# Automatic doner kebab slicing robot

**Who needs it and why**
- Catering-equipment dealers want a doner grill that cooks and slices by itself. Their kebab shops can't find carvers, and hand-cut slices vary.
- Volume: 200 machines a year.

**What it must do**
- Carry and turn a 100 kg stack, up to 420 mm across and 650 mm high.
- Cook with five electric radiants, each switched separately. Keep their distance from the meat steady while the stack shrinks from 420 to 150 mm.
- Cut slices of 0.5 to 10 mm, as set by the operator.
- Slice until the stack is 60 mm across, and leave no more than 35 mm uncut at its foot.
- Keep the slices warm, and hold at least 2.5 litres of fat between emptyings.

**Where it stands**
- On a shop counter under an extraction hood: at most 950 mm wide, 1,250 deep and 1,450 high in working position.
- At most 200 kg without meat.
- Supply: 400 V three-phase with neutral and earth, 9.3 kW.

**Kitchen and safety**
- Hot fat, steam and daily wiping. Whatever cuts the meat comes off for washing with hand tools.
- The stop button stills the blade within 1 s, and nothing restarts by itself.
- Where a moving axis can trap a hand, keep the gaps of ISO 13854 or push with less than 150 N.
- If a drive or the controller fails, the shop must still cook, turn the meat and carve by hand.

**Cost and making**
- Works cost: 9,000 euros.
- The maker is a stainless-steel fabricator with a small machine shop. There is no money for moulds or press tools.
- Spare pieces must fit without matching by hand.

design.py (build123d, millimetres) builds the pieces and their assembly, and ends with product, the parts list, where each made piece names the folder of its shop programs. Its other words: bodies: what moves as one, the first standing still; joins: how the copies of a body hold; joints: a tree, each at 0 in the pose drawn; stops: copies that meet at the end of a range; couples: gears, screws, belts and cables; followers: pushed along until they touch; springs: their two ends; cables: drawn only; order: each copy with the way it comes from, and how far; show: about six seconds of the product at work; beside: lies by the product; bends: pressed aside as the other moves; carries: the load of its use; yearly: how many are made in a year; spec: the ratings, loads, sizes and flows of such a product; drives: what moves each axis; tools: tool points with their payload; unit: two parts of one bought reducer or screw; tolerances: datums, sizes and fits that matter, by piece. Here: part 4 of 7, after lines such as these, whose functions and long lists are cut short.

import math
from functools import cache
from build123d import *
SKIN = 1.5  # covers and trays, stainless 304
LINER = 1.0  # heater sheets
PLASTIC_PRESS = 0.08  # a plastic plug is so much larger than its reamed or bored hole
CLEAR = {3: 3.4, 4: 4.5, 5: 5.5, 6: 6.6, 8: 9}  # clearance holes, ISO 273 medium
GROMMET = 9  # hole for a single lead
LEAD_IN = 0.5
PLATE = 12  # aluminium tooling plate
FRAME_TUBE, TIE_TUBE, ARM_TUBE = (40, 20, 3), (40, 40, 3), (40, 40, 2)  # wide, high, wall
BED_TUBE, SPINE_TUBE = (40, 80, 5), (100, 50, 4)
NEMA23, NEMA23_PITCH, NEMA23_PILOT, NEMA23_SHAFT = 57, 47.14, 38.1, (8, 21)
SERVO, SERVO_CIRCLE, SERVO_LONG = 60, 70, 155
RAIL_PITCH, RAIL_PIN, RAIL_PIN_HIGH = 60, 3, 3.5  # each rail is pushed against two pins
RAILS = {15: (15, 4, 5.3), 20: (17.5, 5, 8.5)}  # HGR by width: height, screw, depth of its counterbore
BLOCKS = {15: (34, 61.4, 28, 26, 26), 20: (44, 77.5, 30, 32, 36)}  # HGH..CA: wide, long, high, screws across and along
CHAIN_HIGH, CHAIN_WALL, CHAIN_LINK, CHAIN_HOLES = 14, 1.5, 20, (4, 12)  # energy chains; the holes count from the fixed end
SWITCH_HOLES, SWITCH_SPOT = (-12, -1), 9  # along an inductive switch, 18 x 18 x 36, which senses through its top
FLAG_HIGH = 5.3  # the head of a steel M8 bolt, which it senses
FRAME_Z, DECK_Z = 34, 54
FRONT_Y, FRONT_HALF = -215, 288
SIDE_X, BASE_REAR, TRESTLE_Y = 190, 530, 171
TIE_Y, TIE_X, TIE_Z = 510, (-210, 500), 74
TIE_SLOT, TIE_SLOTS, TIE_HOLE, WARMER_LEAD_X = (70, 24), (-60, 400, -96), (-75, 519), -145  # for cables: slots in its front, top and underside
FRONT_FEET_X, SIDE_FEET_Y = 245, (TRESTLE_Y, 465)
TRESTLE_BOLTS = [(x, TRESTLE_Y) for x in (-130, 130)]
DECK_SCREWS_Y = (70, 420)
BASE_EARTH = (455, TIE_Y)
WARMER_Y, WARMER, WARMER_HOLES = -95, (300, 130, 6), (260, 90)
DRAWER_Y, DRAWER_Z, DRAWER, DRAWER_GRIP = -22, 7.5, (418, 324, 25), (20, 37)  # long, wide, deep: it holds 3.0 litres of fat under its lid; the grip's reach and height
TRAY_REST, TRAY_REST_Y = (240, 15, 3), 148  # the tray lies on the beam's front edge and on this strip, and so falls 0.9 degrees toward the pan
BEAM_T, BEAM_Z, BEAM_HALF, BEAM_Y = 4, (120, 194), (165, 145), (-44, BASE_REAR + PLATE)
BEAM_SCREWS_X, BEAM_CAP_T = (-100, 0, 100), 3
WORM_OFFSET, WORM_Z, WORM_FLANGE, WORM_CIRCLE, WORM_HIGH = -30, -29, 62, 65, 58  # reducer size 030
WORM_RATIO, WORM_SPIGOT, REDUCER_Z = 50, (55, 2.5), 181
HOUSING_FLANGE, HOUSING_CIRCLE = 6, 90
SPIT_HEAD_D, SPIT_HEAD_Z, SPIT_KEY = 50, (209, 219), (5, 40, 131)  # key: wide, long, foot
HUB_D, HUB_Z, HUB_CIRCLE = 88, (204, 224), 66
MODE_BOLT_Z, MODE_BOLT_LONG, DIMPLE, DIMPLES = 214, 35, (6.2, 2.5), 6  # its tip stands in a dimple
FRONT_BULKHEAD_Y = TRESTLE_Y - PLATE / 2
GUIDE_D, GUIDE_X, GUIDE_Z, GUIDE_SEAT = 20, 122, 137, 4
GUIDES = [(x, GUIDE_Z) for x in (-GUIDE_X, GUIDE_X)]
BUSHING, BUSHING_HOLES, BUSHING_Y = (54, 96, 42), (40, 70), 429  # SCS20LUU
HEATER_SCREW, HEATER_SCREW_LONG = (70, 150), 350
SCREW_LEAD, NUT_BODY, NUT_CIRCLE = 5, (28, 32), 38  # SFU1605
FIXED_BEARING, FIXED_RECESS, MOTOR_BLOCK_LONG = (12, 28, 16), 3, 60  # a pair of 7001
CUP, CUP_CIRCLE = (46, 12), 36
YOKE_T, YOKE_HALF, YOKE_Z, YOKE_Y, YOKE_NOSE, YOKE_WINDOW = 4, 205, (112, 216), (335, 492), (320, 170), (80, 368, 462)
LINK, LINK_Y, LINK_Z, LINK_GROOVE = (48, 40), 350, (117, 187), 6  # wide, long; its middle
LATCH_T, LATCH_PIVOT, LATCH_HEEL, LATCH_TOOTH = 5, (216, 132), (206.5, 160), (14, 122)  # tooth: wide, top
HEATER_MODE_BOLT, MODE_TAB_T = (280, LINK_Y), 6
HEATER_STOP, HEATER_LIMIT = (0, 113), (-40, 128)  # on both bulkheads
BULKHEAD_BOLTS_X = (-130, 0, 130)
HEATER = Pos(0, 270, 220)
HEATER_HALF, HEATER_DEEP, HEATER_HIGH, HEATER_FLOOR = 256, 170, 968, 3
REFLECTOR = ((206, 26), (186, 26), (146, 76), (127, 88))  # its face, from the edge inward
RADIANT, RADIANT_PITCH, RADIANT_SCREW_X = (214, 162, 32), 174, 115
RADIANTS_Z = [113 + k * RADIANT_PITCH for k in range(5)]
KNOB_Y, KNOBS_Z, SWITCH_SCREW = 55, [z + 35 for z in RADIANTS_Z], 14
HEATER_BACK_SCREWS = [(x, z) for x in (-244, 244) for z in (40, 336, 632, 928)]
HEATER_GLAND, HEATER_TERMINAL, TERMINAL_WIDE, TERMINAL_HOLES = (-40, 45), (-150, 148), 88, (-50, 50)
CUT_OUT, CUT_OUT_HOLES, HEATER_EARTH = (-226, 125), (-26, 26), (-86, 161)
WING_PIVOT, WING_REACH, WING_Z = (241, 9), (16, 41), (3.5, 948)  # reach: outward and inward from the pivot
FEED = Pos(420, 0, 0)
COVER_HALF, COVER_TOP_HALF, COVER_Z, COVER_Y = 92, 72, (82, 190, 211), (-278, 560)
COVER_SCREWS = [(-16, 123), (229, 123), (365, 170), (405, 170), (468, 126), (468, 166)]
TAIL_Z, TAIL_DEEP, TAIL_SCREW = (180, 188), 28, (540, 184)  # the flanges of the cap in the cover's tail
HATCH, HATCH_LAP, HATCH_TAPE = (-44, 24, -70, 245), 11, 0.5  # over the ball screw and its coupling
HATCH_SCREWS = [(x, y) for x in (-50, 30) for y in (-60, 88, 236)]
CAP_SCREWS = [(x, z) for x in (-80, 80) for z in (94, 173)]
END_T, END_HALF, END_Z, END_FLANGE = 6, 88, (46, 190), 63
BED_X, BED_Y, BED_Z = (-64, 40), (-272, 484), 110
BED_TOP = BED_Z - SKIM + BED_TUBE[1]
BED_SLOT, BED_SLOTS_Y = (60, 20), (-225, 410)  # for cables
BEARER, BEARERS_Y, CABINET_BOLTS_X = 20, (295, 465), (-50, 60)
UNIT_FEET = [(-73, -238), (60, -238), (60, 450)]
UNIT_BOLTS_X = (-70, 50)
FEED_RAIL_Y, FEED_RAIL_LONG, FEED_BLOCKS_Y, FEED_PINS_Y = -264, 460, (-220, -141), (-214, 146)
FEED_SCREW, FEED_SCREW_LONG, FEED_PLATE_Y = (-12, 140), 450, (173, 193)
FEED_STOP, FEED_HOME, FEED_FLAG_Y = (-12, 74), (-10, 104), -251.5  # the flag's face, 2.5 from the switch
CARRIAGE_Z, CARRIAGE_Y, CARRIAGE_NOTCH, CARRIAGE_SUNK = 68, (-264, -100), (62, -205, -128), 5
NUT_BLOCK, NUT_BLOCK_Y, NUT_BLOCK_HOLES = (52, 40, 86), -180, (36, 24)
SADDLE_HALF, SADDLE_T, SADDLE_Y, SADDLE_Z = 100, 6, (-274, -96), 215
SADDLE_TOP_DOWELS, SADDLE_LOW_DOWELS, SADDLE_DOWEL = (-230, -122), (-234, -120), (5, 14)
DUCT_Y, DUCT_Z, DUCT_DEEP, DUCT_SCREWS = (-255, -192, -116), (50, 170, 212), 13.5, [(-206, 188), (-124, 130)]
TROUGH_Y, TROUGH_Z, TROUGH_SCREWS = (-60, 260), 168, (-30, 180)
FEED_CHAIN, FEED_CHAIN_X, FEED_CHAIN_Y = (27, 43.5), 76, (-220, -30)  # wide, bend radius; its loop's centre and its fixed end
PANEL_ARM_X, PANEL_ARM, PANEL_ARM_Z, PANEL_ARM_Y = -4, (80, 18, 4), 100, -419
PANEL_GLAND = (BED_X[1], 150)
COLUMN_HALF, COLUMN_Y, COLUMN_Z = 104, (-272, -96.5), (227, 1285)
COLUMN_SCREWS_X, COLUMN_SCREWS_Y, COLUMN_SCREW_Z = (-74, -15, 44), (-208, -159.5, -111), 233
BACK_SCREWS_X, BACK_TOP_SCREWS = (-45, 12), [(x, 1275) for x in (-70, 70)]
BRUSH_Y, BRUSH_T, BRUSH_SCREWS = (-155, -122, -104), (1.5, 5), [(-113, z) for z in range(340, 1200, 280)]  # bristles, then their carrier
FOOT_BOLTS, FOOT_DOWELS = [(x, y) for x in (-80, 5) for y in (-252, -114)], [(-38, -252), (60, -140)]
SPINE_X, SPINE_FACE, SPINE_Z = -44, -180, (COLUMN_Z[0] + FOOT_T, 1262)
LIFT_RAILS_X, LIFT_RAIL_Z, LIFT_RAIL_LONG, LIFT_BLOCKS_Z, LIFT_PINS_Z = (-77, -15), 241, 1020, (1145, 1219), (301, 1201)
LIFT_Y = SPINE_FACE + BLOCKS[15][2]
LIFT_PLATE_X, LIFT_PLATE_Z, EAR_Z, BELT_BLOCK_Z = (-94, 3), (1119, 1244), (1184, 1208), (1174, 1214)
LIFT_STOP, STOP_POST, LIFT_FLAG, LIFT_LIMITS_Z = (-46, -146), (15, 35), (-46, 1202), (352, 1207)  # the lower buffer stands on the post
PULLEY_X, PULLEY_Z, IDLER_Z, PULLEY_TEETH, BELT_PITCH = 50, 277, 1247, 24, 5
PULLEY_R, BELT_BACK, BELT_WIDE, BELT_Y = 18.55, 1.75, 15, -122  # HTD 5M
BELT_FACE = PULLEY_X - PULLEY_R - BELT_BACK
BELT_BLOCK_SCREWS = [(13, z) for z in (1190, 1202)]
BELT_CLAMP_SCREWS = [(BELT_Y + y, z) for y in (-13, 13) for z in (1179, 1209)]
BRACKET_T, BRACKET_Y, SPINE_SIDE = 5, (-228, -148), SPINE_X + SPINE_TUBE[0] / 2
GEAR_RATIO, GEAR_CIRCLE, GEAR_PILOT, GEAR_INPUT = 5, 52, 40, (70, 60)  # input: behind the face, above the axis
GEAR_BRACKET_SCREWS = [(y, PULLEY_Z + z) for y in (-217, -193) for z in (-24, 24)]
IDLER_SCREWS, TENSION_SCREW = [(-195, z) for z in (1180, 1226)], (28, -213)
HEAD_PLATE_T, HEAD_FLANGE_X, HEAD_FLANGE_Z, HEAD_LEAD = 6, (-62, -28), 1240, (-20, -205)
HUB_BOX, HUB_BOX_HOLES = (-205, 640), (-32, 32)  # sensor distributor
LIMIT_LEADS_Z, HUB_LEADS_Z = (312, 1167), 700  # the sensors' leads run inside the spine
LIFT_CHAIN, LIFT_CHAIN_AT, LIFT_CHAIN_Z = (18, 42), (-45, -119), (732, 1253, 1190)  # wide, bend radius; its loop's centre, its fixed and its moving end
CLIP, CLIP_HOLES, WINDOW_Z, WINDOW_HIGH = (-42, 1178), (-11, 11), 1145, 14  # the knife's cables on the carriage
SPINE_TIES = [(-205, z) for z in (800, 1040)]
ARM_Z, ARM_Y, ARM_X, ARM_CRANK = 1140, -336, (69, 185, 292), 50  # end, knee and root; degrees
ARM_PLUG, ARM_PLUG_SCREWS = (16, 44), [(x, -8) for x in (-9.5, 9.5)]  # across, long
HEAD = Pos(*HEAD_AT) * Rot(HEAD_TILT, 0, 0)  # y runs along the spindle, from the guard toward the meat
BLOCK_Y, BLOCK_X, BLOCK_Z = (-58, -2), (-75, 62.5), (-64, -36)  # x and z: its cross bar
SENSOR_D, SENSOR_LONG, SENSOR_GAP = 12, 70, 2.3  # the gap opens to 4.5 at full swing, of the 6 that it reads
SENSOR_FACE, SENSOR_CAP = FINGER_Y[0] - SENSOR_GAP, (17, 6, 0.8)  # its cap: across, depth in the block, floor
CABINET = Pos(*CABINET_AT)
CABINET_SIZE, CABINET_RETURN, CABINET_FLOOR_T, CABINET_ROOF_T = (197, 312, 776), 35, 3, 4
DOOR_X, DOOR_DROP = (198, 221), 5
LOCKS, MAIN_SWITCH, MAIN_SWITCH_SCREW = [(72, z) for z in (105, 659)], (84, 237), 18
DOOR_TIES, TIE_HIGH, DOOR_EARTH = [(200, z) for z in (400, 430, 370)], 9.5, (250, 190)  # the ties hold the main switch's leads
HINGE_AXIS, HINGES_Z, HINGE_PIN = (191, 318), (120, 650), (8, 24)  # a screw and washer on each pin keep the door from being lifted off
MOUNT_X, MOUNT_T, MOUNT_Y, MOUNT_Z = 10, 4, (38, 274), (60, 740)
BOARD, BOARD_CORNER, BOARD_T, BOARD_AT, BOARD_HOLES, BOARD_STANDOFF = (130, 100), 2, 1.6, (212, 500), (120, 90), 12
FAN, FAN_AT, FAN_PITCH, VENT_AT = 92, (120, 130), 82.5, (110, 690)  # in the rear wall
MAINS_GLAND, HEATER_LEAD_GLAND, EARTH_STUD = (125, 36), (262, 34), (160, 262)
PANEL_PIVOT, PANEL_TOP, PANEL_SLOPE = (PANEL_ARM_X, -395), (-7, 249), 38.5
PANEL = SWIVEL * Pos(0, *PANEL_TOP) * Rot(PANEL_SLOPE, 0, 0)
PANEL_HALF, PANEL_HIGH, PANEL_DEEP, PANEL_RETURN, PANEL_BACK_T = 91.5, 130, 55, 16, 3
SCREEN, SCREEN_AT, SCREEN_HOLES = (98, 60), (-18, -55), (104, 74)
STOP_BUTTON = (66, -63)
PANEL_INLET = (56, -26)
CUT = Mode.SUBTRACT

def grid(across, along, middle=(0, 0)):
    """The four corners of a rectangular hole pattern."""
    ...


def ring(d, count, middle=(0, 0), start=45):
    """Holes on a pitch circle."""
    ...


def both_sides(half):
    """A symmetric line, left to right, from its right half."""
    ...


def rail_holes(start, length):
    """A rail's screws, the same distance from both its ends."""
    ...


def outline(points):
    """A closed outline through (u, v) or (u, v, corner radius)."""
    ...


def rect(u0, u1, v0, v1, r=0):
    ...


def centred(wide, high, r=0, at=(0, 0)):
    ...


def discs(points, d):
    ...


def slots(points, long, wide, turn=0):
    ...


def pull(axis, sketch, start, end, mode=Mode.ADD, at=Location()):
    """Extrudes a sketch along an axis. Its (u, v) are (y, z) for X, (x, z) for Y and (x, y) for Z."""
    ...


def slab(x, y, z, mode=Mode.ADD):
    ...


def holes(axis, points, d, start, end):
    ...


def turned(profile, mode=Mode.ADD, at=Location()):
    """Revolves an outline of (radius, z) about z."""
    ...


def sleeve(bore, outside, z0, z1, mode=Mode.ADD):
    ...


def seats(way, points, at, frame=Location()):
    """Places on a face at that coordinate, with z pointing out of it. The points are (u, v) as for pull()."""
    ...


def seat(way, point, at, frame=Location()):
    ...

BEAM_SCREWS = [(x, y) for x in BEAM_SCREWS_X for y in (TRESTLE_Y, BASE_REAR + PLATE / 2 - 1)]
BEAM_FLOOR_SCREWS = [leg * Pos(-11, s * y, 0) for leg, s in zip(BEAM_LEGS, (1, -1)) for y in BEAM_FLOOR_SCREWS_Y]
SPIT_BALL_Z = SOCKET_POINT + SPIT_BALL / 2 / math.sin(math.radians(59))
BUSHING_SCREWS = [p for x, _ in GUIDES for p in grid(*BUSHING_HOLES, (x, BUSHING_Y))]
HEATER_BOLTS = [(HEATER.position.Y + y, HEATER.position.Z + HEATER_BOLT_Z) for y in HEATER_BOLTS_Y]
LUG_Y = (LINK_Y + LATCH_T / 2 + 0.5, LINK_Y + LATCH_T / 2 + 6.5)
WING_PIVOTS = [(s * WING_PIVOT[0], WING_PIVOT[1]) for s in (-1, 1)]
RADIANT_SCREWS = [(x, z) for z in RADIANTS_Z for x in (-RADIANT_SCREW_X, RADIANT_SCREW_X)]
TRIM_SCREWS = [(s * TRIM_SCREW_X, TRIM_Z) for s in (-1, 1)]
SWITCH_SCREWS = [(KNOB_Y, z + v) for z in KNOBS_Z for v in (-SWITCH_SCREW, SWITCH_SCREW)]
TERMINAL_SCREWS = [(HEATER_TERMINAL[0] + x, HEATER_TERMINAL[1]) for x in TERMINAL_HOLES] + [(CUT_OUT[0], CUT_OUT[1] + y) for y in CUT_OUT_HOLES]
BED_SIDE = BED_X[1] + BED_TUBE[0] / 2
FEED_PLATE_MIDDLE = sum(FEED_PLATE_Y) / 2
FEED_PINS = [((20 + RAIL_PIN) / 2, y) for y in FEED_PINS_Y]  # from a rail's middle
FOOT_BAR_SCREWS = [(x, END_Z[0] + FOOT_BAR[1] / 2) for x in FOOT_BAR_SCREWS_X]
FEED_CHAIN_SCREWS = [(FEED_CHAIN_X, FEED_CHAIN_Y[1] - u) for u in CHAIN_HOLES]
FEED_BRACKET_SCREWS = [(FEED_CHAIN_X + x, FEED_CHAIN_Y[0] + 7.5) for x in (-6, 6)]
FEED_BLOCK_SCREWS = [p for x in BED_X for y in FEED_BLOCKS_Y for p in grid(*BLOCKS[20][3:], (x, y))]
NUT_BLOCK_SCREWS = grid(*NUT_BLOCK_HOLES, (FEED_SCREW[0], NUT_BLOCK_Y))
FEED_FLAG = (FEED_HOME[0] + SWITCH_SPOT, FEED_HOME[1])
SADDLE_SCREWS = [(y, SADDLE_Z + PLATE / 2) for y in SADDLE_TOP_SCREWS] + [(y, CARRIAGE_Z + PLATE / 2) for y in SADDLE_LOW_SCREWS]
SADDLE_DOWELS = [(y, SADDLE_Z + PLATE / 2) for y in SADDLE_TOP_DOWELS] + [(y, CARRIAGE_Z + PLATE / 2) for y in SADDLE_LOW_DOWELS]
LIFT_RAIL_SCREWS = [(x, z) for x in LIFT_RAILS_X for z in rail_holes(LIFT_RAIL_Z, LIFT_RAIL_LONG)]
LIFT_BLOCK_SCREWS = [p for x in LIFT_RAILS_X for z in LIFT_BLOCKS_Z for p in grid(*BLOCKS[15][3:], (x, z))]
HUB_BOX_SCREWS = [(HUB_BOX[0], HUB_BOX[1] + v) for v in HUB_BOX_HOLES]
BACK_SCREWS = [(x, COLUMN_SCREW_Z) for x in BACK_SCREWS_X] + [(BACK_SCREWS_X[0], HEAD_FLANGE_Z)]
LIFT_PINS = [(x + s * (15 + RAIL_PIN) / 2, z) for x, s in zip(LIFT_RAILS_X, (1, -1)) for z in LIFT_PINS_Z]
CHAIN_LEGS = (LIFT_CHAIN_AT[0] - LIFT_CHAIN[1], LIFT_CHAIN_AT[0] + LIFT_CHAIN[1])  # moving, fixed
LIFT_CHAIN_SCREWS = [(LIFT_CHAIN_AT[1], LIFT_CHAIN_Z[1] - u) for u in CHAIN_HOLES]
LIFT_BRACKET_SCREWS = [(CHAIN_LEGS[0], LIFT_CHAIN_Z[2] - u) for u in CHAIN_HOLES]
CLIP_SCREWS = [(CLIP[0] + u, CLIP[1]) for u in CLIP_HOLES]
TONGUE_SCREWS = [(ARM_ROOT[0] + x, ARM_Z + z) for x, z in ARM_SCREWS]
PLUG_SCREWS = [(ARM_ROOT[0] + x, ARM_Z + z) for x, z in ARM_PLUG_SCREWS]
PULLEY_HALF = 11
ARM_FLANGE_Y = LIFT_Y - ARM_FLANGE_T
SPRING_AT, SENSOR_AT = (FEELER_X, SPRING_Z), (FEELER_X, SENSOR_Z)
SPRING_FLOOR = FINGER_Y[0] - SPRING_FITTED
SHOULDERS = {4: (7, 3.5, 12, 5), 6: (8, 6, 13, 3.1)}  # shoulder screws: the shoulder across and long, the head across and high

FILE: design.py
def make_fixed_outer():
    with BuildPart() as part:
        turned([(14, 0), (14, 16), (10.2, 16), (10.2, 12.85), (11.03, 12.02), (11.03, 3.98), (10.2, 3.15), (10.2, 0)])
    return part.part


def make_coupling():
    """Jaw coupling with two clamping hubs."""
    with BuildPart() as part:
        turned([(5, 0), (12.5, 0), (12.5, 11), (12, 11), (12, 19), (12.5, 19), (12.5, 30), (4, 30), (4, 14), (5, 14)])
    return part.part


def make_bushing():
    """Long ball bushing in its block; the screws' face is z = 0."""
    wide, long, high = BUSHING
    with BuildPart() as part:
        pull("Y", outline(both_sides([(wide / 2 - 12, high), (wide / 2 - 6, high - 6), (wide / 2 - 6, 16), (wide / 2, 12), (wide / 2, 0)])), -long / 2, long / 2)
        holes("Y", [(0, high / 2)], GUIDE_D + 0.04, -long / 2, long / 2)
        holes("Z", grid(*BUSHING_HOLES), 6, 0, 12)
    return part.part


def rail_section(wide, play=0):
    w, high = wide / 2 + play, RAILS[wide][0]
    return outline(both_sides([(w, high + play), (w, 0.75 * high - play), (w - 2, 0.6 * high - play), (w - 2, 0.4 * high), (w, 0.25 * high), (w, 0)]))


@cache
def profile_rail(wide, long):
    high, screw, sunk = RAILS[wide]
    with BuildPart() as part:
        pull("Y", rail_section(wide), 0, long)
        points = [(0, y) for y in rail_holes(0, long)]
        holes("Z", points, CLEAR[screw], 0, high)
        holes("Z", points, 2 * screw - 0.5, high - sunk, high)
    return part.part


@cache
def rail_block(size):
    """z = 0 is the rail's underside."""
    wide, long, high, *pattern = BLOCKS[size]
    with BuildPart() as part:
        slab((-wide / 2, wide / 2), (10 - long / 2, long / 2 - 10), (4.6, high))
        pull("Y", rect(0.5 - wide / 2, wide / 2 - 0.5, 4.6, high - 1, 2), -long / 2, long / 2)  # end caps and wipers
        pull("Y", rail_section(size, 0.03), -long / 2, long / 2, CUT)
        holes("Z", grid(*pattern), RAILS[size][1], high - RAILS[size][1] - 1, high)
        if size == 20:
            pull("Y", discs([(0, high - 6)], 7), -long / 2 - 12, -long / 2)  # grease nipple
    return part.part


SERVO_PITCH = SERVO_CIRCLE / math.sqrt(2)


def make_gearbox_case():
    """Right-angle planetary gearbox: the output points to +z from the face z = 0, and the servo stands on +y."""
    back, up = GEAR_INPUT
    with BuildPart() as part:
        pull("Z", discs([(0, 0)], SERVO), SERVO / 2 - back, 0)
        pull("Z", discs([(0, 0)], GEAR_PILOT), 0, 3)
        pull("Y", centred(SERVO, SERVO, 4, (0, -back)), -SERVO / 2, up)
        holes("Z", [(0, 0)], 14.1, -20, 3)
        holes("Z", [(0, 0)], 31, 10 - back, -19.9)
        holes("Y", [(0, -back)], 24.1, -10.1, up - 4.9)
        holes("Y", [(0, -back)], 16, up - 6, up)
        holes("Y", [(0, -back)], 50.05, up - 3, up)
        holes("Y", grid(SERVO_PITCH, SERVO_PITCH, (0, -back)), 5, up - 12, up)
        holes("Z", ring(GEAR_CIRCLE, 4), 5, -10, 0)
    return part.part


def make_gearbox_input():
    back, up = GEAR_INPUT
    with BuildPart() as part:
        pull("Y", discs([(0, -back)], 24), -10, up - 5)
        holes("Y", [(0, -back)], 14, up - 31, up)
    return part.part


def make_gearbox_output():
    with BuildPart() as part:
        pull("Z", discs([(0, 0)], 30), 12.05 - GEAR_INPUT[0], -20)
        pull("Z", discs([(0, 0)], 14), -20, 35)
        pull("Y", slots([(0, 20)], 25, 5, 90), 0, 9)  # key
    return part.part


def toothed_wheel():
    """An HTD 5M pulley with flanges, about z = 0."""
    pull("Z", discs([(0, 0)], 2 * PULLEY_R) - discs(ring(2 * PULLEY_R - 1.2, PULLEY_TEETH, start=7.5), 3.1), 2 - PULLEY_HALF, PULLEY_HALF - 2)
    for s in (-1, 1):
        pull("Z", discs([(0, 0)], 43), s * (PULLEY_HALF - 2), s * PULLEY_HALF)


def make_drive_pulley():
    with BuildPart() as part:
        toothed_wheel()
        pull("Z", discs([(0, 0)], 30), -PULLEY_HALF - 12, 0)
        holes("Z", [(0, 0)], 14, -30, 30)
        slab((-2.5, 2.5), (0, 9.3), (-30, 30), CUT)
        holes("Y", [(0, -PULLEY_HALF - 6)], 5, 0, 16)
    return part.part


def make_idler_wheel():
    with BuildPart() as part:
        toothed_wheel()
        holes("Z", [(0, 0)], 16, -PULLEY_HALF, PULLEY_HALF)
        holes("Z", [(0, 0)], 22.06, -8.03, 8.03)
    return part.part


def make_idler_bearing():
    with BuildPart() as part:
        sleeve(10, 15, -PULLEY_HALF, PULLEY_HALF)
        sleeve(10, 22, -8, 8)
    return part.part


def make_lift_belt():
    """Its teeth, which lie in the pulleys' grooves, are left off. z = 0 is the drive pulley's axis."""
    span = IDLER_Z - PULLEY_Z
    with BuildPart() as part:
        for r, mode in ((PULLEY_R + BELT_BACK, Mode.ADD), (PULLEY_R, CUT)):
            pull("Y", slots([(0, span / 2)], span + 2 * r, 2 * r, 90), -BELT_WIDE / 2, BELT_WIDE / 2, mode)
    return part.part


def make_belt_clamp():
    """Its lands stand on z = 0."""
    high = BELT_BLOCK_Z[1] - BELT_BLOCK_Z[0]
    with BuildPart() as part:
        pull("Z", centred(35, high), 0, 8)
        pull("Z", centred(BELT_WIDE + 1, high), 0, BELT_BACK, CUT)
        holes("Z", [(y - BELT_Y, z - sum(BELT_BLOCK_Z) / 2) for y, z in BELT_CLAMP_SCREWS], CLEAR[4], 0, 8)
    return part.part


# ================================================================ electrics and fittings
@cache
def inductive_switch():
    with BuildPart() as part:
        pull("Z", centred(36, 18, 2), 0, 18)
        holes("Z", [(u, 0) for u in SWITCH_HOLES], 3.2, 0, 18)
        holes("Z", [(u, 0) for u in SWITCH_HOLES], 6.5, 15, 18)
    return part.part


@cache
def flanged_box(wide, high, deep, screws, screw=4, ears=2):
    """A closed electrical unit on z = 0, with a screw at each of the given points."""
    with BuildPart() as part:
        pull("Z", centred(wide, high, 2), 0, deep)
        reach = [max(abs(p[k]) for p in screws) + 5 for k in (0, 1)]
        pull("Z", centred(max(wide, 2 * reach[0]), max(high, 2 * reach[1]), 2), 0, ears)
        holes("Z", screws, CLEAR[screw], 0, ears)
    return part.part


@cache
def driver(wide, high, deep):
    """A motor driver on edge, with its heat sink on one side and its keyed plugs in front."""
    screws = ((0, -high / 2 - 6), (0, high / 2 + 6))
    with BuildPart() as part:
        add(flanged_box(wide, high, deep - 10, screws))
        for v in (-high / 4, high / 4):
            pull("Z", centred(12, 0.4 * high, 1, (wide / 2 - 9, v)), deep - 10, deep)
        for z in range(8, deep - 16, 8):
            slab((-wide / 2, 7 - wide / 2), (-high / 2, high / 2), (z, z + 5), CUT)
    return part.part


@cache
def din_rail(long):
    """Top-hat rail, 35 x 7.5, to EN 60715."""
    with BuildPart() as part:
        pull("X", outline(both_sides([(13.5, 0), (13.5, 6.5), (17.5, 6.5), (17.5, 7.5), (12.5, 7.5), (12.5, 1)])), -long / 2, long / 2)
        holes("Z", [(s * (long / 2 - 8), 0) for s in (-1, 1)], CLEAR[4], 0, 1)
    return part.part


@cache
def din_device(wide, high, deep):
    """Snaps onto a top-hat rail, whose foot is z = 0; its terminals lie on the two shoulders."""
    side = [(17.55, 7.5), (17.55, 6.5), (17, 6.45), (17.55, 4.5), (high / 2, 4.5), (high / 2, 0.75 * deep), (0.28 * high, 0.75 * deep), (0.28 * high, deep)]
    with BuildPart() as part:
        pull("X", outline(both_sides(side)), -wide / 2, wide / 2)
        ways = max(int(wide // 14), 1)
        holes("Z", [((k - (ways - 1) / 2) * wide / ways, s * 0.39 * high) for k in range(ways) for s in (-1, 1)], 6, 0.75 * deep - 4, deep)
    return part.part


def make_fan():
    with BuildPart() as part:
        pull("Z", centred(FAN, FAN, 5), 0, 25)
        sleeve(34, FAN - 4, 0, 22, CUT)
        for turn in range(0, 360, 90):
            pull("Z", outline([(10, 3), (10, 16), (30, 31), (42, 8)]), 22, 25, CUT, Rot(0, 0, turn))
        holes("Z", grid(FAN_PITCH, FAN_PITCH), 4, 0, 12)
    return part.part


def make_cable_clip():
    with BuildPart() as part:
        pull("Y", outline(both_sides([(15, 0), (15, 2), (7.5, 2), (7.5, 10, 4)])), -6, 6)
        pull("Y", rect(-5.5, 5.5, -5, 8.2, 2), -6, 6, CUT)
        holes("Z", [(u, 0) for u in CLIP_HOLES], CLEAR[3], 0, 2)
    return part.part


def make_cable_tie():
    """A self-adhesive base with its tie drawn round the lead."""
    with BuildPart() as part:
        pull("Z", centred(20, 20, 2), 0, 4)
        pull("X", discs([(0, TIE_HIGH)], 12), -2.4, 2.4)
        holes("X", [(0, TIE_HIGH)], 9.2, -2.4, 2.4)
    return part.part


def energy_chain(wide, bend, fixed, moving):
    """Its loop turns about z."""
    def band(half):
        far, near = bend + half, bend - half
        return outline([(fixed, far), (-far, far, far), (-far, -far, far), (moving, -far), (moving, -near), (-near, -near, near), (-near, near, near), (fixed, near)])

    inside, gap = wide / 2 - CHAIN_WALL, 0.6 * CHAIN_LINK
    with BuildSketch() as between_bars:
        with Locations(*[(x, y) for y, run in ((bend, fixed - CHAIN_LINK), (-bend, moving)) for x in range(CHAIN_LINK // 2, round(run - gap), CHAIN_LINK)]):
            Rectangle(gap, 2 * CHAIN_HIGH)
        with PolarLocations(bend, 6, 105, 180):
            Rectangle(2 * CHAIN_HIGH, gap)
    with BuildPart() as part:
        pull("Z", band(CHAIN_HIGH / 2), -wide / 2, wide / 2)
        pull("Z", band(CHAIN_HIGH / 2 - CHAIN_WALL), -inside, inside, CUT)
        pull("Z", between_bars.sketch, -inside, inside, CUT)
        pull("Z", rect(fixed - CHAIN_LINK, fixed, bend, bend + CHAIN_HIGH), -inside, inside, CUT)
        holes("Y", [(fixed - u, 0) for u in CHAIN_HOLES], CLEAR[3], bend - CHAIN_HIGH, bend)
    return part.part


def make_feed_chain_bracket():
    half = FEED_CHAIN[0] / 2
    with BuildPart() as part:
        pull("Y", rect(-half, half, 0, CHAIN_HIGH + 1), 0.5, 14.5)
        pull("Y", rect(CHAIN_WALL - half, half - CHAIN_WALL, 2, CHAIN_HIGH + 1), 0.5, 14.5, CUT)
        holes("Z", [(x - FEED_CHAIN_X, y - FEED_CHAIN_Y[0]) for x, y in FEED_BRACKET_SCREWS], CLEAR[3], 0, 2)
    return part.part


def make_lift_chain_bracket():
    """Stands between the carriage, y = 0, and the chain's side."""
    (x, top), thick = (CHAIN_LEGS[0], LIFT_CHAIN_Z[2]), LIFT_CHAIN_AT[1] - LIFT_CHAIN[0] / 2 - LIFT_Y - PLATE - 0.5
    with BuildPart() as part:
        pull("Y", rect(x - CHAIN_HIGH / 2, x + CHAIN_HIGH / 2, top - sum(CHAIN_HOLES), top, 2), 0, thick)
        holes("Y", LIFT_BRACKET_SCREWS, CLEAR[3], 0, thick)
        holes("Y", LIFT_BRACKET_SCREWS, 6.5, 2, thick)
    return part.part


def make_arm_plug():
    """An angled flange socket in the tongue's window, with the arm's plug in it. The tongue's face is y = 0."""
    (d, long), z = ARM_PLUG, WINDOW_Z - ARM_Z
    with BuildPart() as part:
        pull("Y", rect(-13, 13, -12, 12, 3), -2, 0)
        pull("Y", discs([(0, z - 1)], d), -long, -2)
        pull("Y", centred(14, WINDOW_HIGH - 1, 2, (0, z)), 0, PLATE - 0.5)
        holes("Y", ARM_PLUG_SCREWS, CLEAR[3], -2, 0)
    return part.part


def make_thermal_cutout():
    with BuildPart() as part:
        add(flanged_box(34, 42, 38, tuple((0, y) for y in CUT_OUT_HOLES), 3))
        pull("Z", discs([(0, 0)], 6), -HEATER_FLOOR - 2, 0)  # reset button
    return part.part


def make_sensor_cap():
    """Pressed into the head block, it shuts the sensor's bore off from the meat; the sensor's face lies at z = 0."""
    (across, sunk, floor), bore = SENSOR_CAP, SENSOR_D / 2 + 0.1
    foot, r = BLOCK_Y[1] - sunk - SENSOR_FACE, (across + PLASTIC_PRESS) / 2
    with BuildPart() as part:
        turned([(0, 0), (bore, 0), (bore, foot), (r - LEAD_IN, foot), (r, foot + LEAD_IN), (r, floor, 1), (0, floor)])
    return part.part


def make_surface_sensor():
    """A threaded barrel, whose face is z = 0."""
    with BuildPart() as part:
        turned([(0, -SENSOR_LONG), (SENSOR_D / 2, -SENSOR_LONG), (SENSOR_D / 2, -LEAD_IN), (SENSOR_D / 2 - LEAD_IN, 0), (0, 0)])
    return part.part


def make_radiant():
    """Resistance wire in a ceramic tile behind a mesh; its flange lies behind z = 0."""
    wide, high, deep = RADIANT
    mesh = [(12 * i + 6 * (j % 2) - 99, 9 * j - 72) for j in range(17) for i in range(17)]
    with BuildPart() as part:
        pull("Z", centred(wide, high, 2), 0, 6)
        pull("Z", centred(2 * RADIANT_SCREW_X + 10, high + 6, 2), -6, 0)
        pull("Z", centred(wide - 14, high - 12, 4), 6 - deep, -6)
        pull("Z", centred(30, 16, 2, (-70, 0)), -deep, -6)  # terminal block
        holes("Z", [(-RADIANT_SCREW_X, 0), (RADIANT_SCREW_X, 0)], 4, -6, 0)
        with BuildSketch(Plane.XY.offset(6)):
            with Locations(*mesh):
                Polygon((4.6, 0), (0, 6.8), (-4.6, 0), (0, -6.8), align=None)
        extrude(amount=-1.5, mode=CUT)
    return part.part


@cache
def rotary_switch(square, deep, screws):
    """Its face, z = 0, lies against the inside of a panel."""
    with BuildPart() as part:
        pull("Z", centred(square, square, 3), -deep, 0)
        holes("Z", [(0, 0)], 6.06, -20, 0)
        holes("Z", [(0, 0)], 12.2, -20.05, -9.95)
        holes("Z", screws, 4, -9, 0)
    return part.part


@cache
def switch_spindle(reach):
    with BuildPart() as part:
        turned([(0, -20), (6, -20), (6, -10), (3, -10), (3, reach), (0, reach)])
        slab((1.6, 4), (-4, 4), (reach - 12, reach), CUT)
    return part.part


@cache
def switch_knob(skirt, grip, high):
    """A skirt with a bar; it stands on z = 0 and is pushed onto a 6 mm spindle with a flat."""
    with BuildPart() as part:
        turned([(skirt / 2 - 2, 0), (skirt / 2, 0), (skirt / 2, 2), (skirt / 2 - 6, 5), (0, 5), (0, 2.5), (skirt / 2 - 2, 2.5)])
        pull("Z", centred(15, grip, 5), 3, high)
        pull("Z", discs([(0, 0)], 6) & rect(-4, 1.6, -4, 4), 2, 16, CUT)
        holes("Z", [(0, 0)], 6, 2, 4.5)
    return part.part


def make_switch_plate():
    with BuildPart() as part:
        pull("Z", centred(50, 50, 3), 0, 7)
        holes("Z", [(0, 0)], 8, 0, 7)
        holes("Z", grid(2 * MAIN_SWITCH_SCREW, 2 * MAIN_SWITCH_SCREW), CLEAR[4], 0, 7)
        holes("Z", grid(2 * MAIN_SWITCH_SCREW, 2 * MAIN_SWITCH_SCREW), 8.5, 3.5, 7)
    return part.part


@cache
def star_bolt(stem, across, long):
    """A star knob on an M6 stud; its collar bears at z = 0."""
    with BuildPart() as part:
        turned([(0, -long), (3, -long), (3, 0), (6, 0), (6, stem), (0, stem)])
        pull("Z", discs([(0, 0)], across) - discs(ring(1.25 * across, 5), 0.45 * across), stem, stem + 0.38 * across)
    return part.part


CAM_Z = CABINET_SIZE[0] - SKIN - DOOR_X[1]


def make_lock_housing():
    """The door's outer face is z = 0."""
    with BuildPart() as part:
        turned([(6.03, -18), (11, -18), (11, 0), (15, 0), (15, 2), (12, 4), (6.03, 4)])
    return part.part


def make_lock_insert():
    with BuildPart() as part:
        turned([(0, CAM_Z), (6, CAM_Z), (6, 4), (10, 4), (10, 8), (0, 8)])
        pull("Z", discs([(0, 0)], 36) - discs(ring(40, 6, start=0), 10), 8, 16)
        pull("Z", centred(8, 8), CAM_Z - 2.8, CAM_Z)
        holes("Z", [(0, 0)], 5, CAM_Z - 2.8, CAM_Z + 9)
    return part.part


def make_lock_cam():
    """Its tongue's edges are bent back, and draw the door onto its gasket."""
    ramps = both_sides([(2, CAM_Z), (9.5, CAM_Z - 3.5)])
    with BuildPart() as part:
        pull("Z", outline([(-12, -9.5), (10, -9.5, 6), (10, 9.5, 6), (-12, 9.5)]), CAM_Z - 3, CAM_Z)
        pull("X", outline(ramps + [(y, z - 3) for y, z in ramps[::-1]]), -45, -12)
        pull("Z", centred(8, 8), CAM_Z - 3, CAM_Z, CUT)
    return part.part


def make_hinge_pin_leaf():
    r, long = HINGE_PIN[0] / 2, HINGE_PIN[1]
    with BuildPart() as part:
        turned([(0, -30), (6, -30), (6, 0), (r, 0), (r, long - LEAD_IN), (r - LEAD_IN, long), (0, long)])
        slab((-24, 0), (-6, -3), (-30, -0.5))
        holes("Z", [(0, 0)], 5, long - 12, long)
    return part.part


def make_hinge_socket_leaf():
    high = HINGE_PIN[1] - 0.5
    with BuildPart() as part:
        pull("Z", discs([(0, 0)], 12), 0, high)
        slab((0, 26), (-6, -3), (0.5, high))
        holes("Z", [(0, 0)], HINGE_PIN[0] + 0.08, 0, high)
    return part.part


def make_touch_screen():
    """Its glass lies 0.5 behind the panel's face, z = 0."""
    with BuildPart() as part:
        pull("Z", centred(SCREEN[0] - 0.4, SCREEN[1] - 0.4, 1), -SKIN, -0.5)
        pull("Z", centred(SCREEN[0] + 6, SCREEN[1] + 6, 2), -36, -SKIN)
        pull("Z", centred(SCREEN_HOLES[0] + 8, SCREEN_HOLES[1] + 8, 3), -10, -8)
        holes("Z", grid(*SCREEN_HOLES), CLEAR[3], -10, -8)
    return part.part


def make_stop_button_body():
    """Its bezel bears on z = 0."""
    with BuildPart() as part:
        turned([(0, -20), (11, -20), (11, -16), (10.4, -16), (10.4, -13), (11, -13), (11, 0), (14, 0), (14, 8), (8.03, 8), (8.03, -15), (0, -15)])
    return part.part


def make_stop_button_head():
    with BuildPart() as part:
        turned([(0, -11), (8, -11), (8, 13), (15.5, 13), (15.5, 25, 4), (0, 27)])
    return part.part


def make_contact_block():
    with BuildPart() as part:
        pull("Z", centred(26, 40, 2), -42, -12)
        turned([(0, -20), (11, -20), (11, -16), (10.5, -16), (11, -13), (11, -12), (0, -12)], CUT)
        for s in (-1, 1):
            slab((-15, 15), (s * 4, s * 21), (-19, -12), CUT)  # leaves two springy claws
    return part.part


# ================================================================ where the drives and fittings sit
HEATER_DRIVE = seat("-Y", HEATER_SCREW, FRONT_BULKHEAD_Y + FIXED_RECESS)
FEED_DRIVE = seat("+Y", FEED_SCREW, FEED_PLATE_Y[1] - FIXED_RECESS, FEED)
SCREW_DRIVES = ((FEED_DRIVE, FEED_SCREW_LONG), (HEATER_DRIVE, HEATER_SCREW_LONG))
MOTOR_FACE = Pos(0, 0, FIXED_RECESS + MOTOR_BLOCK_LONG)
REDUCER = Pos(0, 0, REDUCER_Z)
STEPPERS = [FEED_DRIVE * MOTOR_FACE * Rot(0, 180, 0), HEATER_DRIVE * MOTOR_FACE * Rot(0, 180, -90), seat("-Y", (WORM_OFFSET, WORM_Z), WORM_FLANGE, REDUCER) * Rot(0, 0, -90)]
BALL_NUTS = [seat("+Y", FEED_SCREW, NUT_BLOCK_Y + NUT_BLOCK[1] / 2, FEED), seat("+Y", HEATER_SCREW, LINK_Y + LINK[1] / 2)]
CUPS = [seat("+Y", FEED_SCREW, BED_Y[0], FEED), seat("-Y", HEATER_SCREW, BASE_REAR)]
FEED_RAILS = [FEED * Pos(x, FEED_RAIL_Y, BED_Z) * Rot(0, 180, 0) for x in BED_X]
FEED_BLOCKS = [FEED * Pos(x, y, BED_Z) * Rot(0, 180, turn) for x in BED_X for y, turn in zip(FEED_BLOCKS_Y, (0, 180))]
LIFT_RAILS = seats("+Y", [(x, LIFT_RAIL_Z) for x in LIFT_RAILS_X], SPINE_FACE, FEED)
LIFT_BLOCKS = seats("+Y", [(x, z) for x in LIFT_RAILS_X for z in LIFT_BLOCKS_Z], SPINE_FACE, FEED)
GEARBOX = seat("+Y", (PULLEY_X, PULLEY_Z), BRACKET_Y[1] - BRACKET_T, FEED)
SERVO_AT = GEARBOX * Pos(0, GEAR_INPUT[1], -GEAR_INPUT[0]) * Rot(90, 0, 0) * Rot(0, 0, 180)
PULLEY, IDLER = seats("+Y", [(PULLEY_X, PULLEY_Z), (PULLEY_X, IDLER_Z)], BELT_Y, FEED)
SPINDLE = HEAD * Rot(-90, 0, 0)
KNIFE_MOTOR = SPINDLE * Pos(0, 0, BLOCK_Y[0])
LIMITS = [seat("+Y", FEED_HOME, BED_Y[0], FEED) * Rot(0, 0, 180), seat("+Y", HEATER_LIMIT, FRONT_BULKHEAD_Y + PLATE), seat("-Y", HEATER_LIMIT, BASE_REAR),
          *[at * Rot(0, 0, 90) for at in seats("+Y", [(LIFT_FLAG[0], z) for z in LIFT_LIMITS_Z], SPINE_FACE, FEED)]]
SHORT_BUFFERS = [seat("+Y", FEED_STOP, BED_Y[0], FEED), seat("-Y", FEED_STOP, FEED_PLATE_Y[0], FEED), seat("-Y", HEATER_STOP, BASE_REAR), seat("+Z", LIFT_STOP, SPINE_Z[0] + STOP_POST[1], FEED),
                 seat("+Y", HEATER_STOP, FRONT_BULKHEAD_Y + PLATE), seat("-Z", LIFT_STOP, SPINE_Z[1], FEED)]
BASE_FEET = [(s * FRONT_FEET_X, FRONT_Y) for s in (-1, 1)] + [(s * SIDE_X, y) for y in SIDE_FEET_Y for s in (-1, 1)]
FEET = seats("+Z", BASE_FEET, 0) + seats("+Z", UNIT_FEET, 0, FEED)

FOOT_BUSHES = seats("+Z", BASE_FEET, FRAME_Z) + seats("+Z", UNIT_FEET[2:], END_Z[0], FEED)
TRAY_FALL = math.degrees(math.atan(TRAY_REST[2] / (TRAY_REST_Y - BEAM_Y[0] + BEAM_CAP_T)))
TRAY = Pos(0, BEAM_Y[0] - BEAM_CAP_T, BEAM_Z[1]) * Rot(TRAY_FALL, 0, 0) * Pos(0, BEAM_CAP_T - BEAM_Y[0], 0)
DRAWER_AT = Pos(-SIDE_X - FRAME_TUBE[0] / 2, DRAWER_Y, DRAWER_Z)
MODE_BOLTS = [seat("+Y", (0, MODE_BOLT_Z), SPIT_HEAD_D / 2 - DIMPLE[1] + MODE_BOLT_LONG), Pos(*HEATER_MODE_BOLT, HEATER.position.Z)]
MODE_BOLT_REACH = HEATER.position.Z - LATCH_HEEL[1]
FEED_LOOP_Z = TROUGH_Z + CHAIN_HIGH / 2 - FEED_CHAIN[1]
SENSOR, SPRING = seat("+Y", SENSOR_AT, SENSOR_FACE, HEAD), seat("+Y", SPRING_AT, SPRING_FLOOR, HEAD)
VENTS = [CABINET * Pos(x, CABINET_SIZE[1], z) for x, z in (FAN_AT, VENT_AT)]
HATCH_Z = COVER_Z[2] + 0.8 * HATCH_TAPE
TIES = seats("-X", DOOR_TIES, DOOR_X[1] - SKIN, CABINET) + [at * Rot(0, 0, 90) for at in seats("+X", SPINE_TIES, SPINE_SIDE, FEED)]
RADIANTS = seats("-Y", [(0, z) for z in RADIANTS_Z], REFLECTOR[-1][1] + LINER, HEATER)
HEAT_SWITCHES = seats("-X", [(KNOB_Y, z) for z in KNOBS_Z], LINER - HEATER_HALF, HEATER)
WINGS = [HEATER * Pos(x, y, sum(WING_Z) / 2) * Rot(0, 180 * (x > 0), 0) for x, y in WING_PIVOTS]
LOCKS_AT = seats("+X", LOCKS, DOOR_X[1], CABINET)
MAIN_SWITCH_AT = seat("+X", MAIN_SWITCH, DOOR_X[1] - SKIN, CABINET)
HINGES = [CABINET * Pos(*HINGE_AXIS, z) for z in HINGES_Z]
MOUNT_FACE = MOUNT_X + MOUNT_T
BOARD_PLACE = seat("+X", BOARD_AT, MOUNT_X + BOARD_STANDOFF, CABINET) * Rot(0, 0, 90)
BIG_GLANDS = [seat("+Y", MAINS_GLAND, CABINET_SIZE[1], CABINET), seat("-X", HEATER_LEAD_GLAND, 0, CABINET), seat("+Y", HEATER_GLAND, HEATER_DEEP, HEATER)]
ENTRY_SEAT = FEED * Pos(0, 0, COVER_Z[2] + CABINET_FLOOR_T)
SMALL_GLANDS = [seat("-Y", PANEL_GLAND, COVER_Y[0] - 2, FEED), seat("-Z", PANEL_INLET, -PANEL_DEEP - PANEL_BACK_T, PANEL)]
BUTTON = PANEL * Pos(*STOP_BUTTON, 0)
PIVOT = FEED * Pos(*PANEL_PIVOT, PANEL_ARM_Z)
COVER_SPACER = COVER_HALF - SKIN - BED_SIDE
DUCT_X = SADDLE_HALF + SADDLE_T
DECK_SCREWS = [(x, y) for x in (-SIDE_X, SIDE_X) for y in DECK_SCREWS_Y]
BULKHEAD_BOLTS, UNIT_BOLTS = ([(x, TIE_Z) for x in along_x] for along_x in (BULKHEAD_BOLTS_X, UNIT_BOLTS_X))
EARTHS = [seat("+Z", EARTH_STUD, CABINET_FLOOR_T, CABINET), seat("-X", DOOR_EARTH, DOOR_X[1] - SKIN, CABINET),
          seat("+Z", HEATER_EARTH, HEATER_FLOOR, HEATER), seat("+Z", BASE_EARTH, TIE_Z + TIE_TUBE[1] / 2)]
FRAME_MIDDLE, TIE_HALF = FRAME_Z + FRAME_TUBE[1] / 2, TIE_TUBE[0] / 2
GROMMETS = {  # name: the opening's length, width and corner, the wall, and the places
    "Lead grommet": ((GROMMET, GROMMET, 0, HEAD_PLATE_T), [*[seat(way, (WARMER_LEAD_X, FRAME_MIDDLE), TRESTLE_Y + s * FRAME_TUBE[0] / 2) for way, s in (("-Y", -1), ("+Y", 1))],
                                                seat("+Z", TIE_HOLE, TIE_Z + TIE_HALF), *seats("+Y", [(LIFT_FLAG[0], z) for z in LIMIT_LEADS_Z], SPINE_FACE, FEED),
                                                seat("+X", (HUB_BOX[0], HUB_LEADS_Z), SPINE_SIDE, FEED), seat("+Z", HEAD_LEAD, SPINE_Z[1] + HEAD_PLATE_T, FEED)]),
    "Tie grommet": ((*TIE_SLOT, TIE_SLOT[1] / 2, TIE_TUBE[2]), [seat("-Y", (TIE_SLOTS[0], TIE_Z), TIE_Y - TIE_HALF), seat("+Z", (TIE_SLOTS[1], TIE_Y), TIE_Z + TIE_HALF),
                                                                 seat("-Z", (TIE_SLOTS[2], TIE_Y), TIE_Z - TIE_HALF)]),
    "Bed grommet": ((*BED_SLOT, BED_SLOT[1] / 2, BED_TUBE[2]), [at * Rot(0, 0, 90) for at in seats("+Z", [*[(BED_X[0], y) for y in BED_SLOTS_Y], (BED_X[1], BED_SLOTS_Y[1])], BED_TOP, FEED)]),
}


def on_mount(middles):
    return seats("+X", middles, MOUNT_FACE, CABINET)


def round_about(places, points, at, way="+Z"):
    """Seats for the same hole pattern on several placed parts."""
    return [s for place in places for s in seats(way, points, at, place)]


NEMA_HOLES = grid(NEMA23_PITCH, NEMA23_PITCH)
FASTENERS = {  # name: standard, and where each one bears. Stainless A2, but for the flags, the ball and what is clinched in 304; those on the head, the carriages and the drives have a locking patch
    "Foot locknut": ("ISO4035 M10", seats("-Z", BASE_FEET, FRAME_Z) + seats("-Z", UNIT_FEET, END_Z[0], FEED)),
    "Foot bar screw": ("ISO4762 M6x20", seats("-Y", FOOT_BAR_SCREWS, BED_Y[0] - END_T, FEED)),
    "Warmer screw": ("ISO7380 M4x6", seats("-Z", grid(*WARMER_HOLES, (0, WARMER_Y)), DECK_Z - WARMER[2] - SKIN)),
    "Deck screw": ("ISO7380 M6x12", seats("+Z", DECK_SCREWS, DECK_Z + SKIN)),
    "Flush rivet nut": ("RIVETNUT M6x11", seats("+Z", DECK_SCREWS, DECK_Z) + seats("+Y", BULKHEAD_BOLTS, BASE_REAR)),
    "Weld nut": ("ISO4032 M8", seats("+X", HEATER_BOLTS, YOKE_T - YOKE_HALF) + seats("-X", HEATER_BOLTS, YOKE_HALF - YOKE_T) + seats("-Y", UNIT_BOLTS, BED_Y[1], FEED)),
    "Trestle bolt": ("ISO4762 M6x16", seats("-Z", TRESTLE_BOLTS, DECK_Z - FRAME_TUBE[2])),
    "Bulkhead bolt": ("ISO4762 M6x20", seats("+Y", BULKHEAD_BOLTS, BASE_REAR + PLATE)),
    "Guide screw": ("ISO4762 M8x20", seats("-Y", GUIDES, FRONT_BULKHEAD_Y) + seats("+Y", GUIDES, BASE_REAR + PLATE)),
    "Bushing screw": ("ISO4762 M6x12", seats("-Z", BUSHING_SCREWS, YOKE_Z[0])),
    "Beam screw": ("ISO7380 M5x12", seats("+Z", BEAM_SCREWS, BEAM_Z[1])),
    "Beam floor screw": ("TAPPING 3.5x9.5", BEAM_FLOOR_SCREWS),
    "Housing flange screw": ("ISO7380 M5x10", seats("+Z", ring(HOUSING_CIRCLE, 4), BEAM_Z[1] + HOUSING_FLANGE)),
    "Housing screw": ("ISO4762 M6x30", seats("+Z", ring(WORM_CIRCLE, 4), BEAM_Z[1] + HOUSING_FLANGE)),
    "Spit motor screw": ("ISO4762 M5x12", round_about(STEPPERS[2:], NEMA_HOLES, -5, "-Z")),
    "Hub screw": ("ISO7380 M4x12", seats("+Z", ring(HUB_CIRCLE, 4), HUB_Z[1])),
    "Latch pivot": ("SHOULDER M6x13", seats("-Y", [LATCH_PIVOT], LUG_Y[0] - SHOULDERS[6][1])),
    "Spit ball": ("BALL 8", [Pos(0, 0, SPIT_BALL_Z)]),
    "Motor block screw": ("ISO4762 M5x75", round_about(STEPPERS[:2], NEMA_HOLES, -5, "-Z")),
    "Ball nut screw": ("ISO4762 M5x20", round_about(BALL_NUTS, ring(NUT_CIRCLE, 4), 10)),
    "Cup screw": ("ISO4762 M4x16", round_about(CUPS, ring(CUP_CIRCLE, 3, start=90), CUP[1])),
    "Limit switch screw": ("ISO4762 M3x20", round_about(LIMITS, [(u, 0) for u in SWITCH_HOLES], 15)),
    "Heater bolt": ("ISO4017 M8x20", seats("-X", HEATER_BOLTS, -YOKE_HALF - 4) + seats("+X", HEATER_BOLTS, YOKE_HALF + 4)),
    "Radiant screw": ("ISO7380 M4x6", seats("-Y", RADIANT_SCREWS, REFLECTOR[-1][1], HEATER)),
    "Trim screw": ("TAPPING 3.5x6.5", seats("-Y", TRIM_SCREWS, REFLECTOR[-1][1] - SKIN, HEATER)),
    "Heat switch screw": ("ISO7380 M4x8", seats("-X", SWITCH_SCREWS, -HEATER_HALF, HEATER)),
    "Terminal screw": ("ISO7380 M3x5", seats("+Z", TERMINAL_SCREWS, HEATER_FLOOR + 2, HEATER)),
    "Heater back screw": ("TAPPING 3.5x6.5", seats("+Y", HEATER_BACK_SCREWS, HEATER_DEEP, HEATER)),
    "Lower wing pin": ("ISO7380 M5x10", seats("-Z", WING_PIVOTS, 0, HEATER)),
    "Wing wave washer": ("DIN137 M5", seats("+Z", WING_PIVOTS, HEATER_FLOOR, HEATER)),
    "Wing dome nut": ("DIN1587 M5", seats("+Z", WING_PIVOTS, WING_Z[0] + SKIN, HEATER)),
    "Upper wing pin": ("ISO7380 M5x25", seats("+Z", WING_PIVOTS, HEATER_HIGH, HEATER)),
    "Wing pin nut": ("ISO4032 M5", seats("-Z", WING_PIVOTS, HEATER_HIGH - SKIN, HEATER)),
    "Unit bolt": ("ISO4762 M8x16", seats("+Y", UNIT_BOLTS, TIE_Y - TIE_HALF + TIE_TUBE[2], FEED)),
    "Rail pin": ("ISO2338 3x8", seats("+Z", [(x + u, y) for x in BED_X for u, y in FEED_PINS], BED_Z - RAIL_PIN_HIGH, FEED) + seats("-Y", LIFT_PINS, SPINE_FACE + RAIL_PIN_HIGH, FEED)),
    "Feed rail screw": ("ISO4762 M5x16", round_about(FEED_RAILS, [(0, y) for y in rail_holes(0, FEED_RAIL_LONG)], RAILS[20][0] - RAILS[20][2])),
    "Feed block screw": ("ISO4762 M5x12", seats("-Z", FEED_BLOCK_SCREWS, CARRIAGE_Z + CARRIAGE_SUNK, FEED)),
    "Feed flag": ("ISO4017 M8x60", seats("-Y", [FEED_FLAG], FEED_FLAG_Y + FLAG_HIGH, FEED)),
    "Feed flag nut": ("ISO4035 M8", seats("-Y", [FEED_FLAG], NUT_BLOCK_Y - NUT_BLOCK[1] / 2, FEED)),
    "Nut block screw": ("ISO4762 M5x20", seats("-Z", NUT_BLOCK_SCREWS, CARRIAGE_Z, FEED)),
    "Bearing plate screw": ("ISO4762 M6x20", seats("+Z", [(x, FEED_PLATE_MIDDLE) for x in BED_X], BED_TOP + 12, FEED)),
    "Bearer screw": ("ISO10642 M6x30", seats("+Z", [(x, y) for x in BED_X for y in BEARERS_Y], BED_TOP + BEARER, FEED)),
    "Trough screw": ("ISO7380 M4x8", seats("+X", [(y, TROUGH_Z - 16) for y in TROUGH_SCREWS], BED_SIDE + SKIN, FEED)),
    "Chain screw": ("ISO7380 M3x6", seats("+Z", FEED_CHAIN_SCREWS, TROUGH_Z + CHAIN_WALL, FEED) + seats("+Z", FEED_BRACKET_SCREWS, CARRIAGE_Z + PLATE + 2, FEED)
                    + seats("+X", LIFT_CHAIN_SCREWS, CHAIN_LEGS[1] - CHAIN_HIGH / 2 + CHAIN_WALL, FEED) + seats("+Y", LIFT_BRACKET_SCREWS, LIFT_Y + PLATE + 2, FEED)),
    "Trough nut": ("CLINCH M3", seats("-Z", FEED_CHAIN_SCREWS, TROUGH_Z - SKIN, FEED)),
    "Hatch screw": ("ISO7380 M3x6", seats("+Z", HATCH_SCREWS, HATCH_Z + LINER, FEED)),
    "Hatch nut": ("CLINCH M3", seats("-Z", HATCH_SCREWS, COVER_Z[2] - SKIN, FEED)),
    "Feed cover screw": ("ISO7380 M4x8", seats("+X", COVER_SCREWS, COVER_HALF, FEED)),
    "Feed cap screw": ("ISO7380 M4x6", seats("-Y", CAP_SCREWS, COVER_Y[0] - 2, FEED)),
    "Tail cap screw": ("TAPPING 3.5x6.5", seats("+X", [TAIL_SCREW], COVER_HALF, FEED) + seats("-X", [TAIL_SCREW], -COVER_HALF, FEED)),
    "Saddle screw": ("ISO7380 M5x16", seats("-X", SADDLE_SCREWS, -DUCT_X, FEED) + seats("+X", SADDLE_SCREWS, DUCT_X, FEED)),
    "Saddle dowel": ("ISO2338 5x14", seats("-X", SADDLE_DOWELS, SADDLE_DOWEL[1] - DUCT_X, FEED) + seats("+X", SADDLE_DOWELS, DUCT_X - SADDLE_DOWEL[1], FEED)),
    "Duct screw": ("ISO7380 M4x8", seats("+X", DUCT_SCREWS, DUCT_X + DUCT_DEEP, FEED)),
    "Column dowel": ("ISO2338 8x20", seats("+Z", FOOT_DOWELS, SADDLE_Z + 2, FEED)),
    "Column bolt": ("ISO4762 M6x20", seats("+Z", FOOT_BOLTS, SPINE_Z[0], FEED)),
    "Lift rail screw": ("ISO4762 M4x16", seats("+Y", LIFT_RAIL_SCREWS, SPINE_FACE + RAILS[15][0] - RAILS[15][2], FEED)),
    "Lift block screw": ("ISO4762 M4x16", seats("+Y", LIFT_BLOCK_SCREWS, LIFT_Y + PLATE, FEED)),
    "Switch flag": ("ISO4017 M8x12", seats("-Y", [LIFT_FLAG], LIFT_Y - 1.6, FEED)),
    "Flag washer": ("ISO7089 M8", seats("-Y", [LIFT_FLAG], LIFT_Y, FEED)),
    "Gearbox bracket screw": ("ISO4762 M5x10", seats("+X", GEAR_BRACKET_SCREWS, SPINE_SIDE + BRACKET_T, FEED)),
    "Gearbox screw": ("ISO4762 M5x12", round_about([GEARBOX], ring(GEAR_CIRCLE, 4), BRACKET_T)),
    "Servo screw": ("ISO4762 M5x16", round_about([SERVO_AT], grid(SERVO_PITCH, SERVO_PITCH), -8, "-Z")),
    "Pulley set screw": ("ISO4026 M5x6", seats("+Y", [(0, -PULLEY_HALF - 6)], 15, PULLEY)),
    "Idler bracket screw": ("ISO4762 M5x10", seats("+X", IDLER_SCREWS, SPINE_SIDE + BRACKET_T, FEED)),
    "Tension screw": ("ISO4762 M5x20", seats("+Z", [TENSION_SCREW], SPINE_Z[1] + HEAD_PLATE_T, FEED)),
    "Idler nut": ("ISO4032 M10", seats("-Y", [(PULLEY_X, IDLER_Z)], BRACKET_Y[1] - BRACKET_T, FEED)),
    "Idler washer": ("ISO7093 M5", [IDLER * Pos(0, 0, PULLEY_HALF)]),
    "Idler screw": ("ISO4762 M5x10", [IDLER * Pos(0, 0, PULLEY_HALF + 1.2)]),
    "Belt block screw": ("ISO4762 M5x45", seats("+Y", BELT_BLOCK_SCREWS, BELT_Y + 18, FEED)),
    "Belt clamp screw": ("ISO4762 M4x20", seats("+X", BELT_CLAMP_SCREWS, BELT_FACE + 8, FEED)),
    "Distributor screw": ("ISO7380 M4x8", seats("+X", HUB_BOX_SCREWS, SPINE_SIDE + 2, FEED)),
    "Clip screw": ("ISO7380 M3x6", seats("+Y", CLIP_SCREWS, LIFT_Y + PLATE + 2, FEED)),
    "Plug screw": ("ISO7380 M3x6", seats("-Y", PLUG_SCREWS, LIFT_Y - 2, FEED)),
    "Brush screw": ("ISO7380 M3x6", seats("-X", BRUSH_SCREWS, -COLUMN_HALF, FEED)),
    "Column cover screw": ("ISO7380 M5x10", seats("-Y", [(x, COLUMN_SCREW_Z) for x in COLUMN_SCREWS_X], COLUMN_Y[0], FEED)
                           + seats("+X", [(y, COLUMN_SCREW_Z) for y in COLUMN_SCREWS_Y], COLUMN_HALF, FEED)),
    "Column back screw": ("ISO7380 M5x10", seats("+Y", BACK_SCREWS, COLUMN_Y[1] + SKIN, FEED)),
    "Column cap screw": ("TAPPING 3.5x6.5", seats("+Y", BACK_TOP_SCREWS, COLUMN_Y[1] + SKIN, FEED)),
    "Arm screw": ("ISO4762 M6x16", seats("-Y", TONGUE_SCREWS, ARM_FLANGE_Y, FEED)),
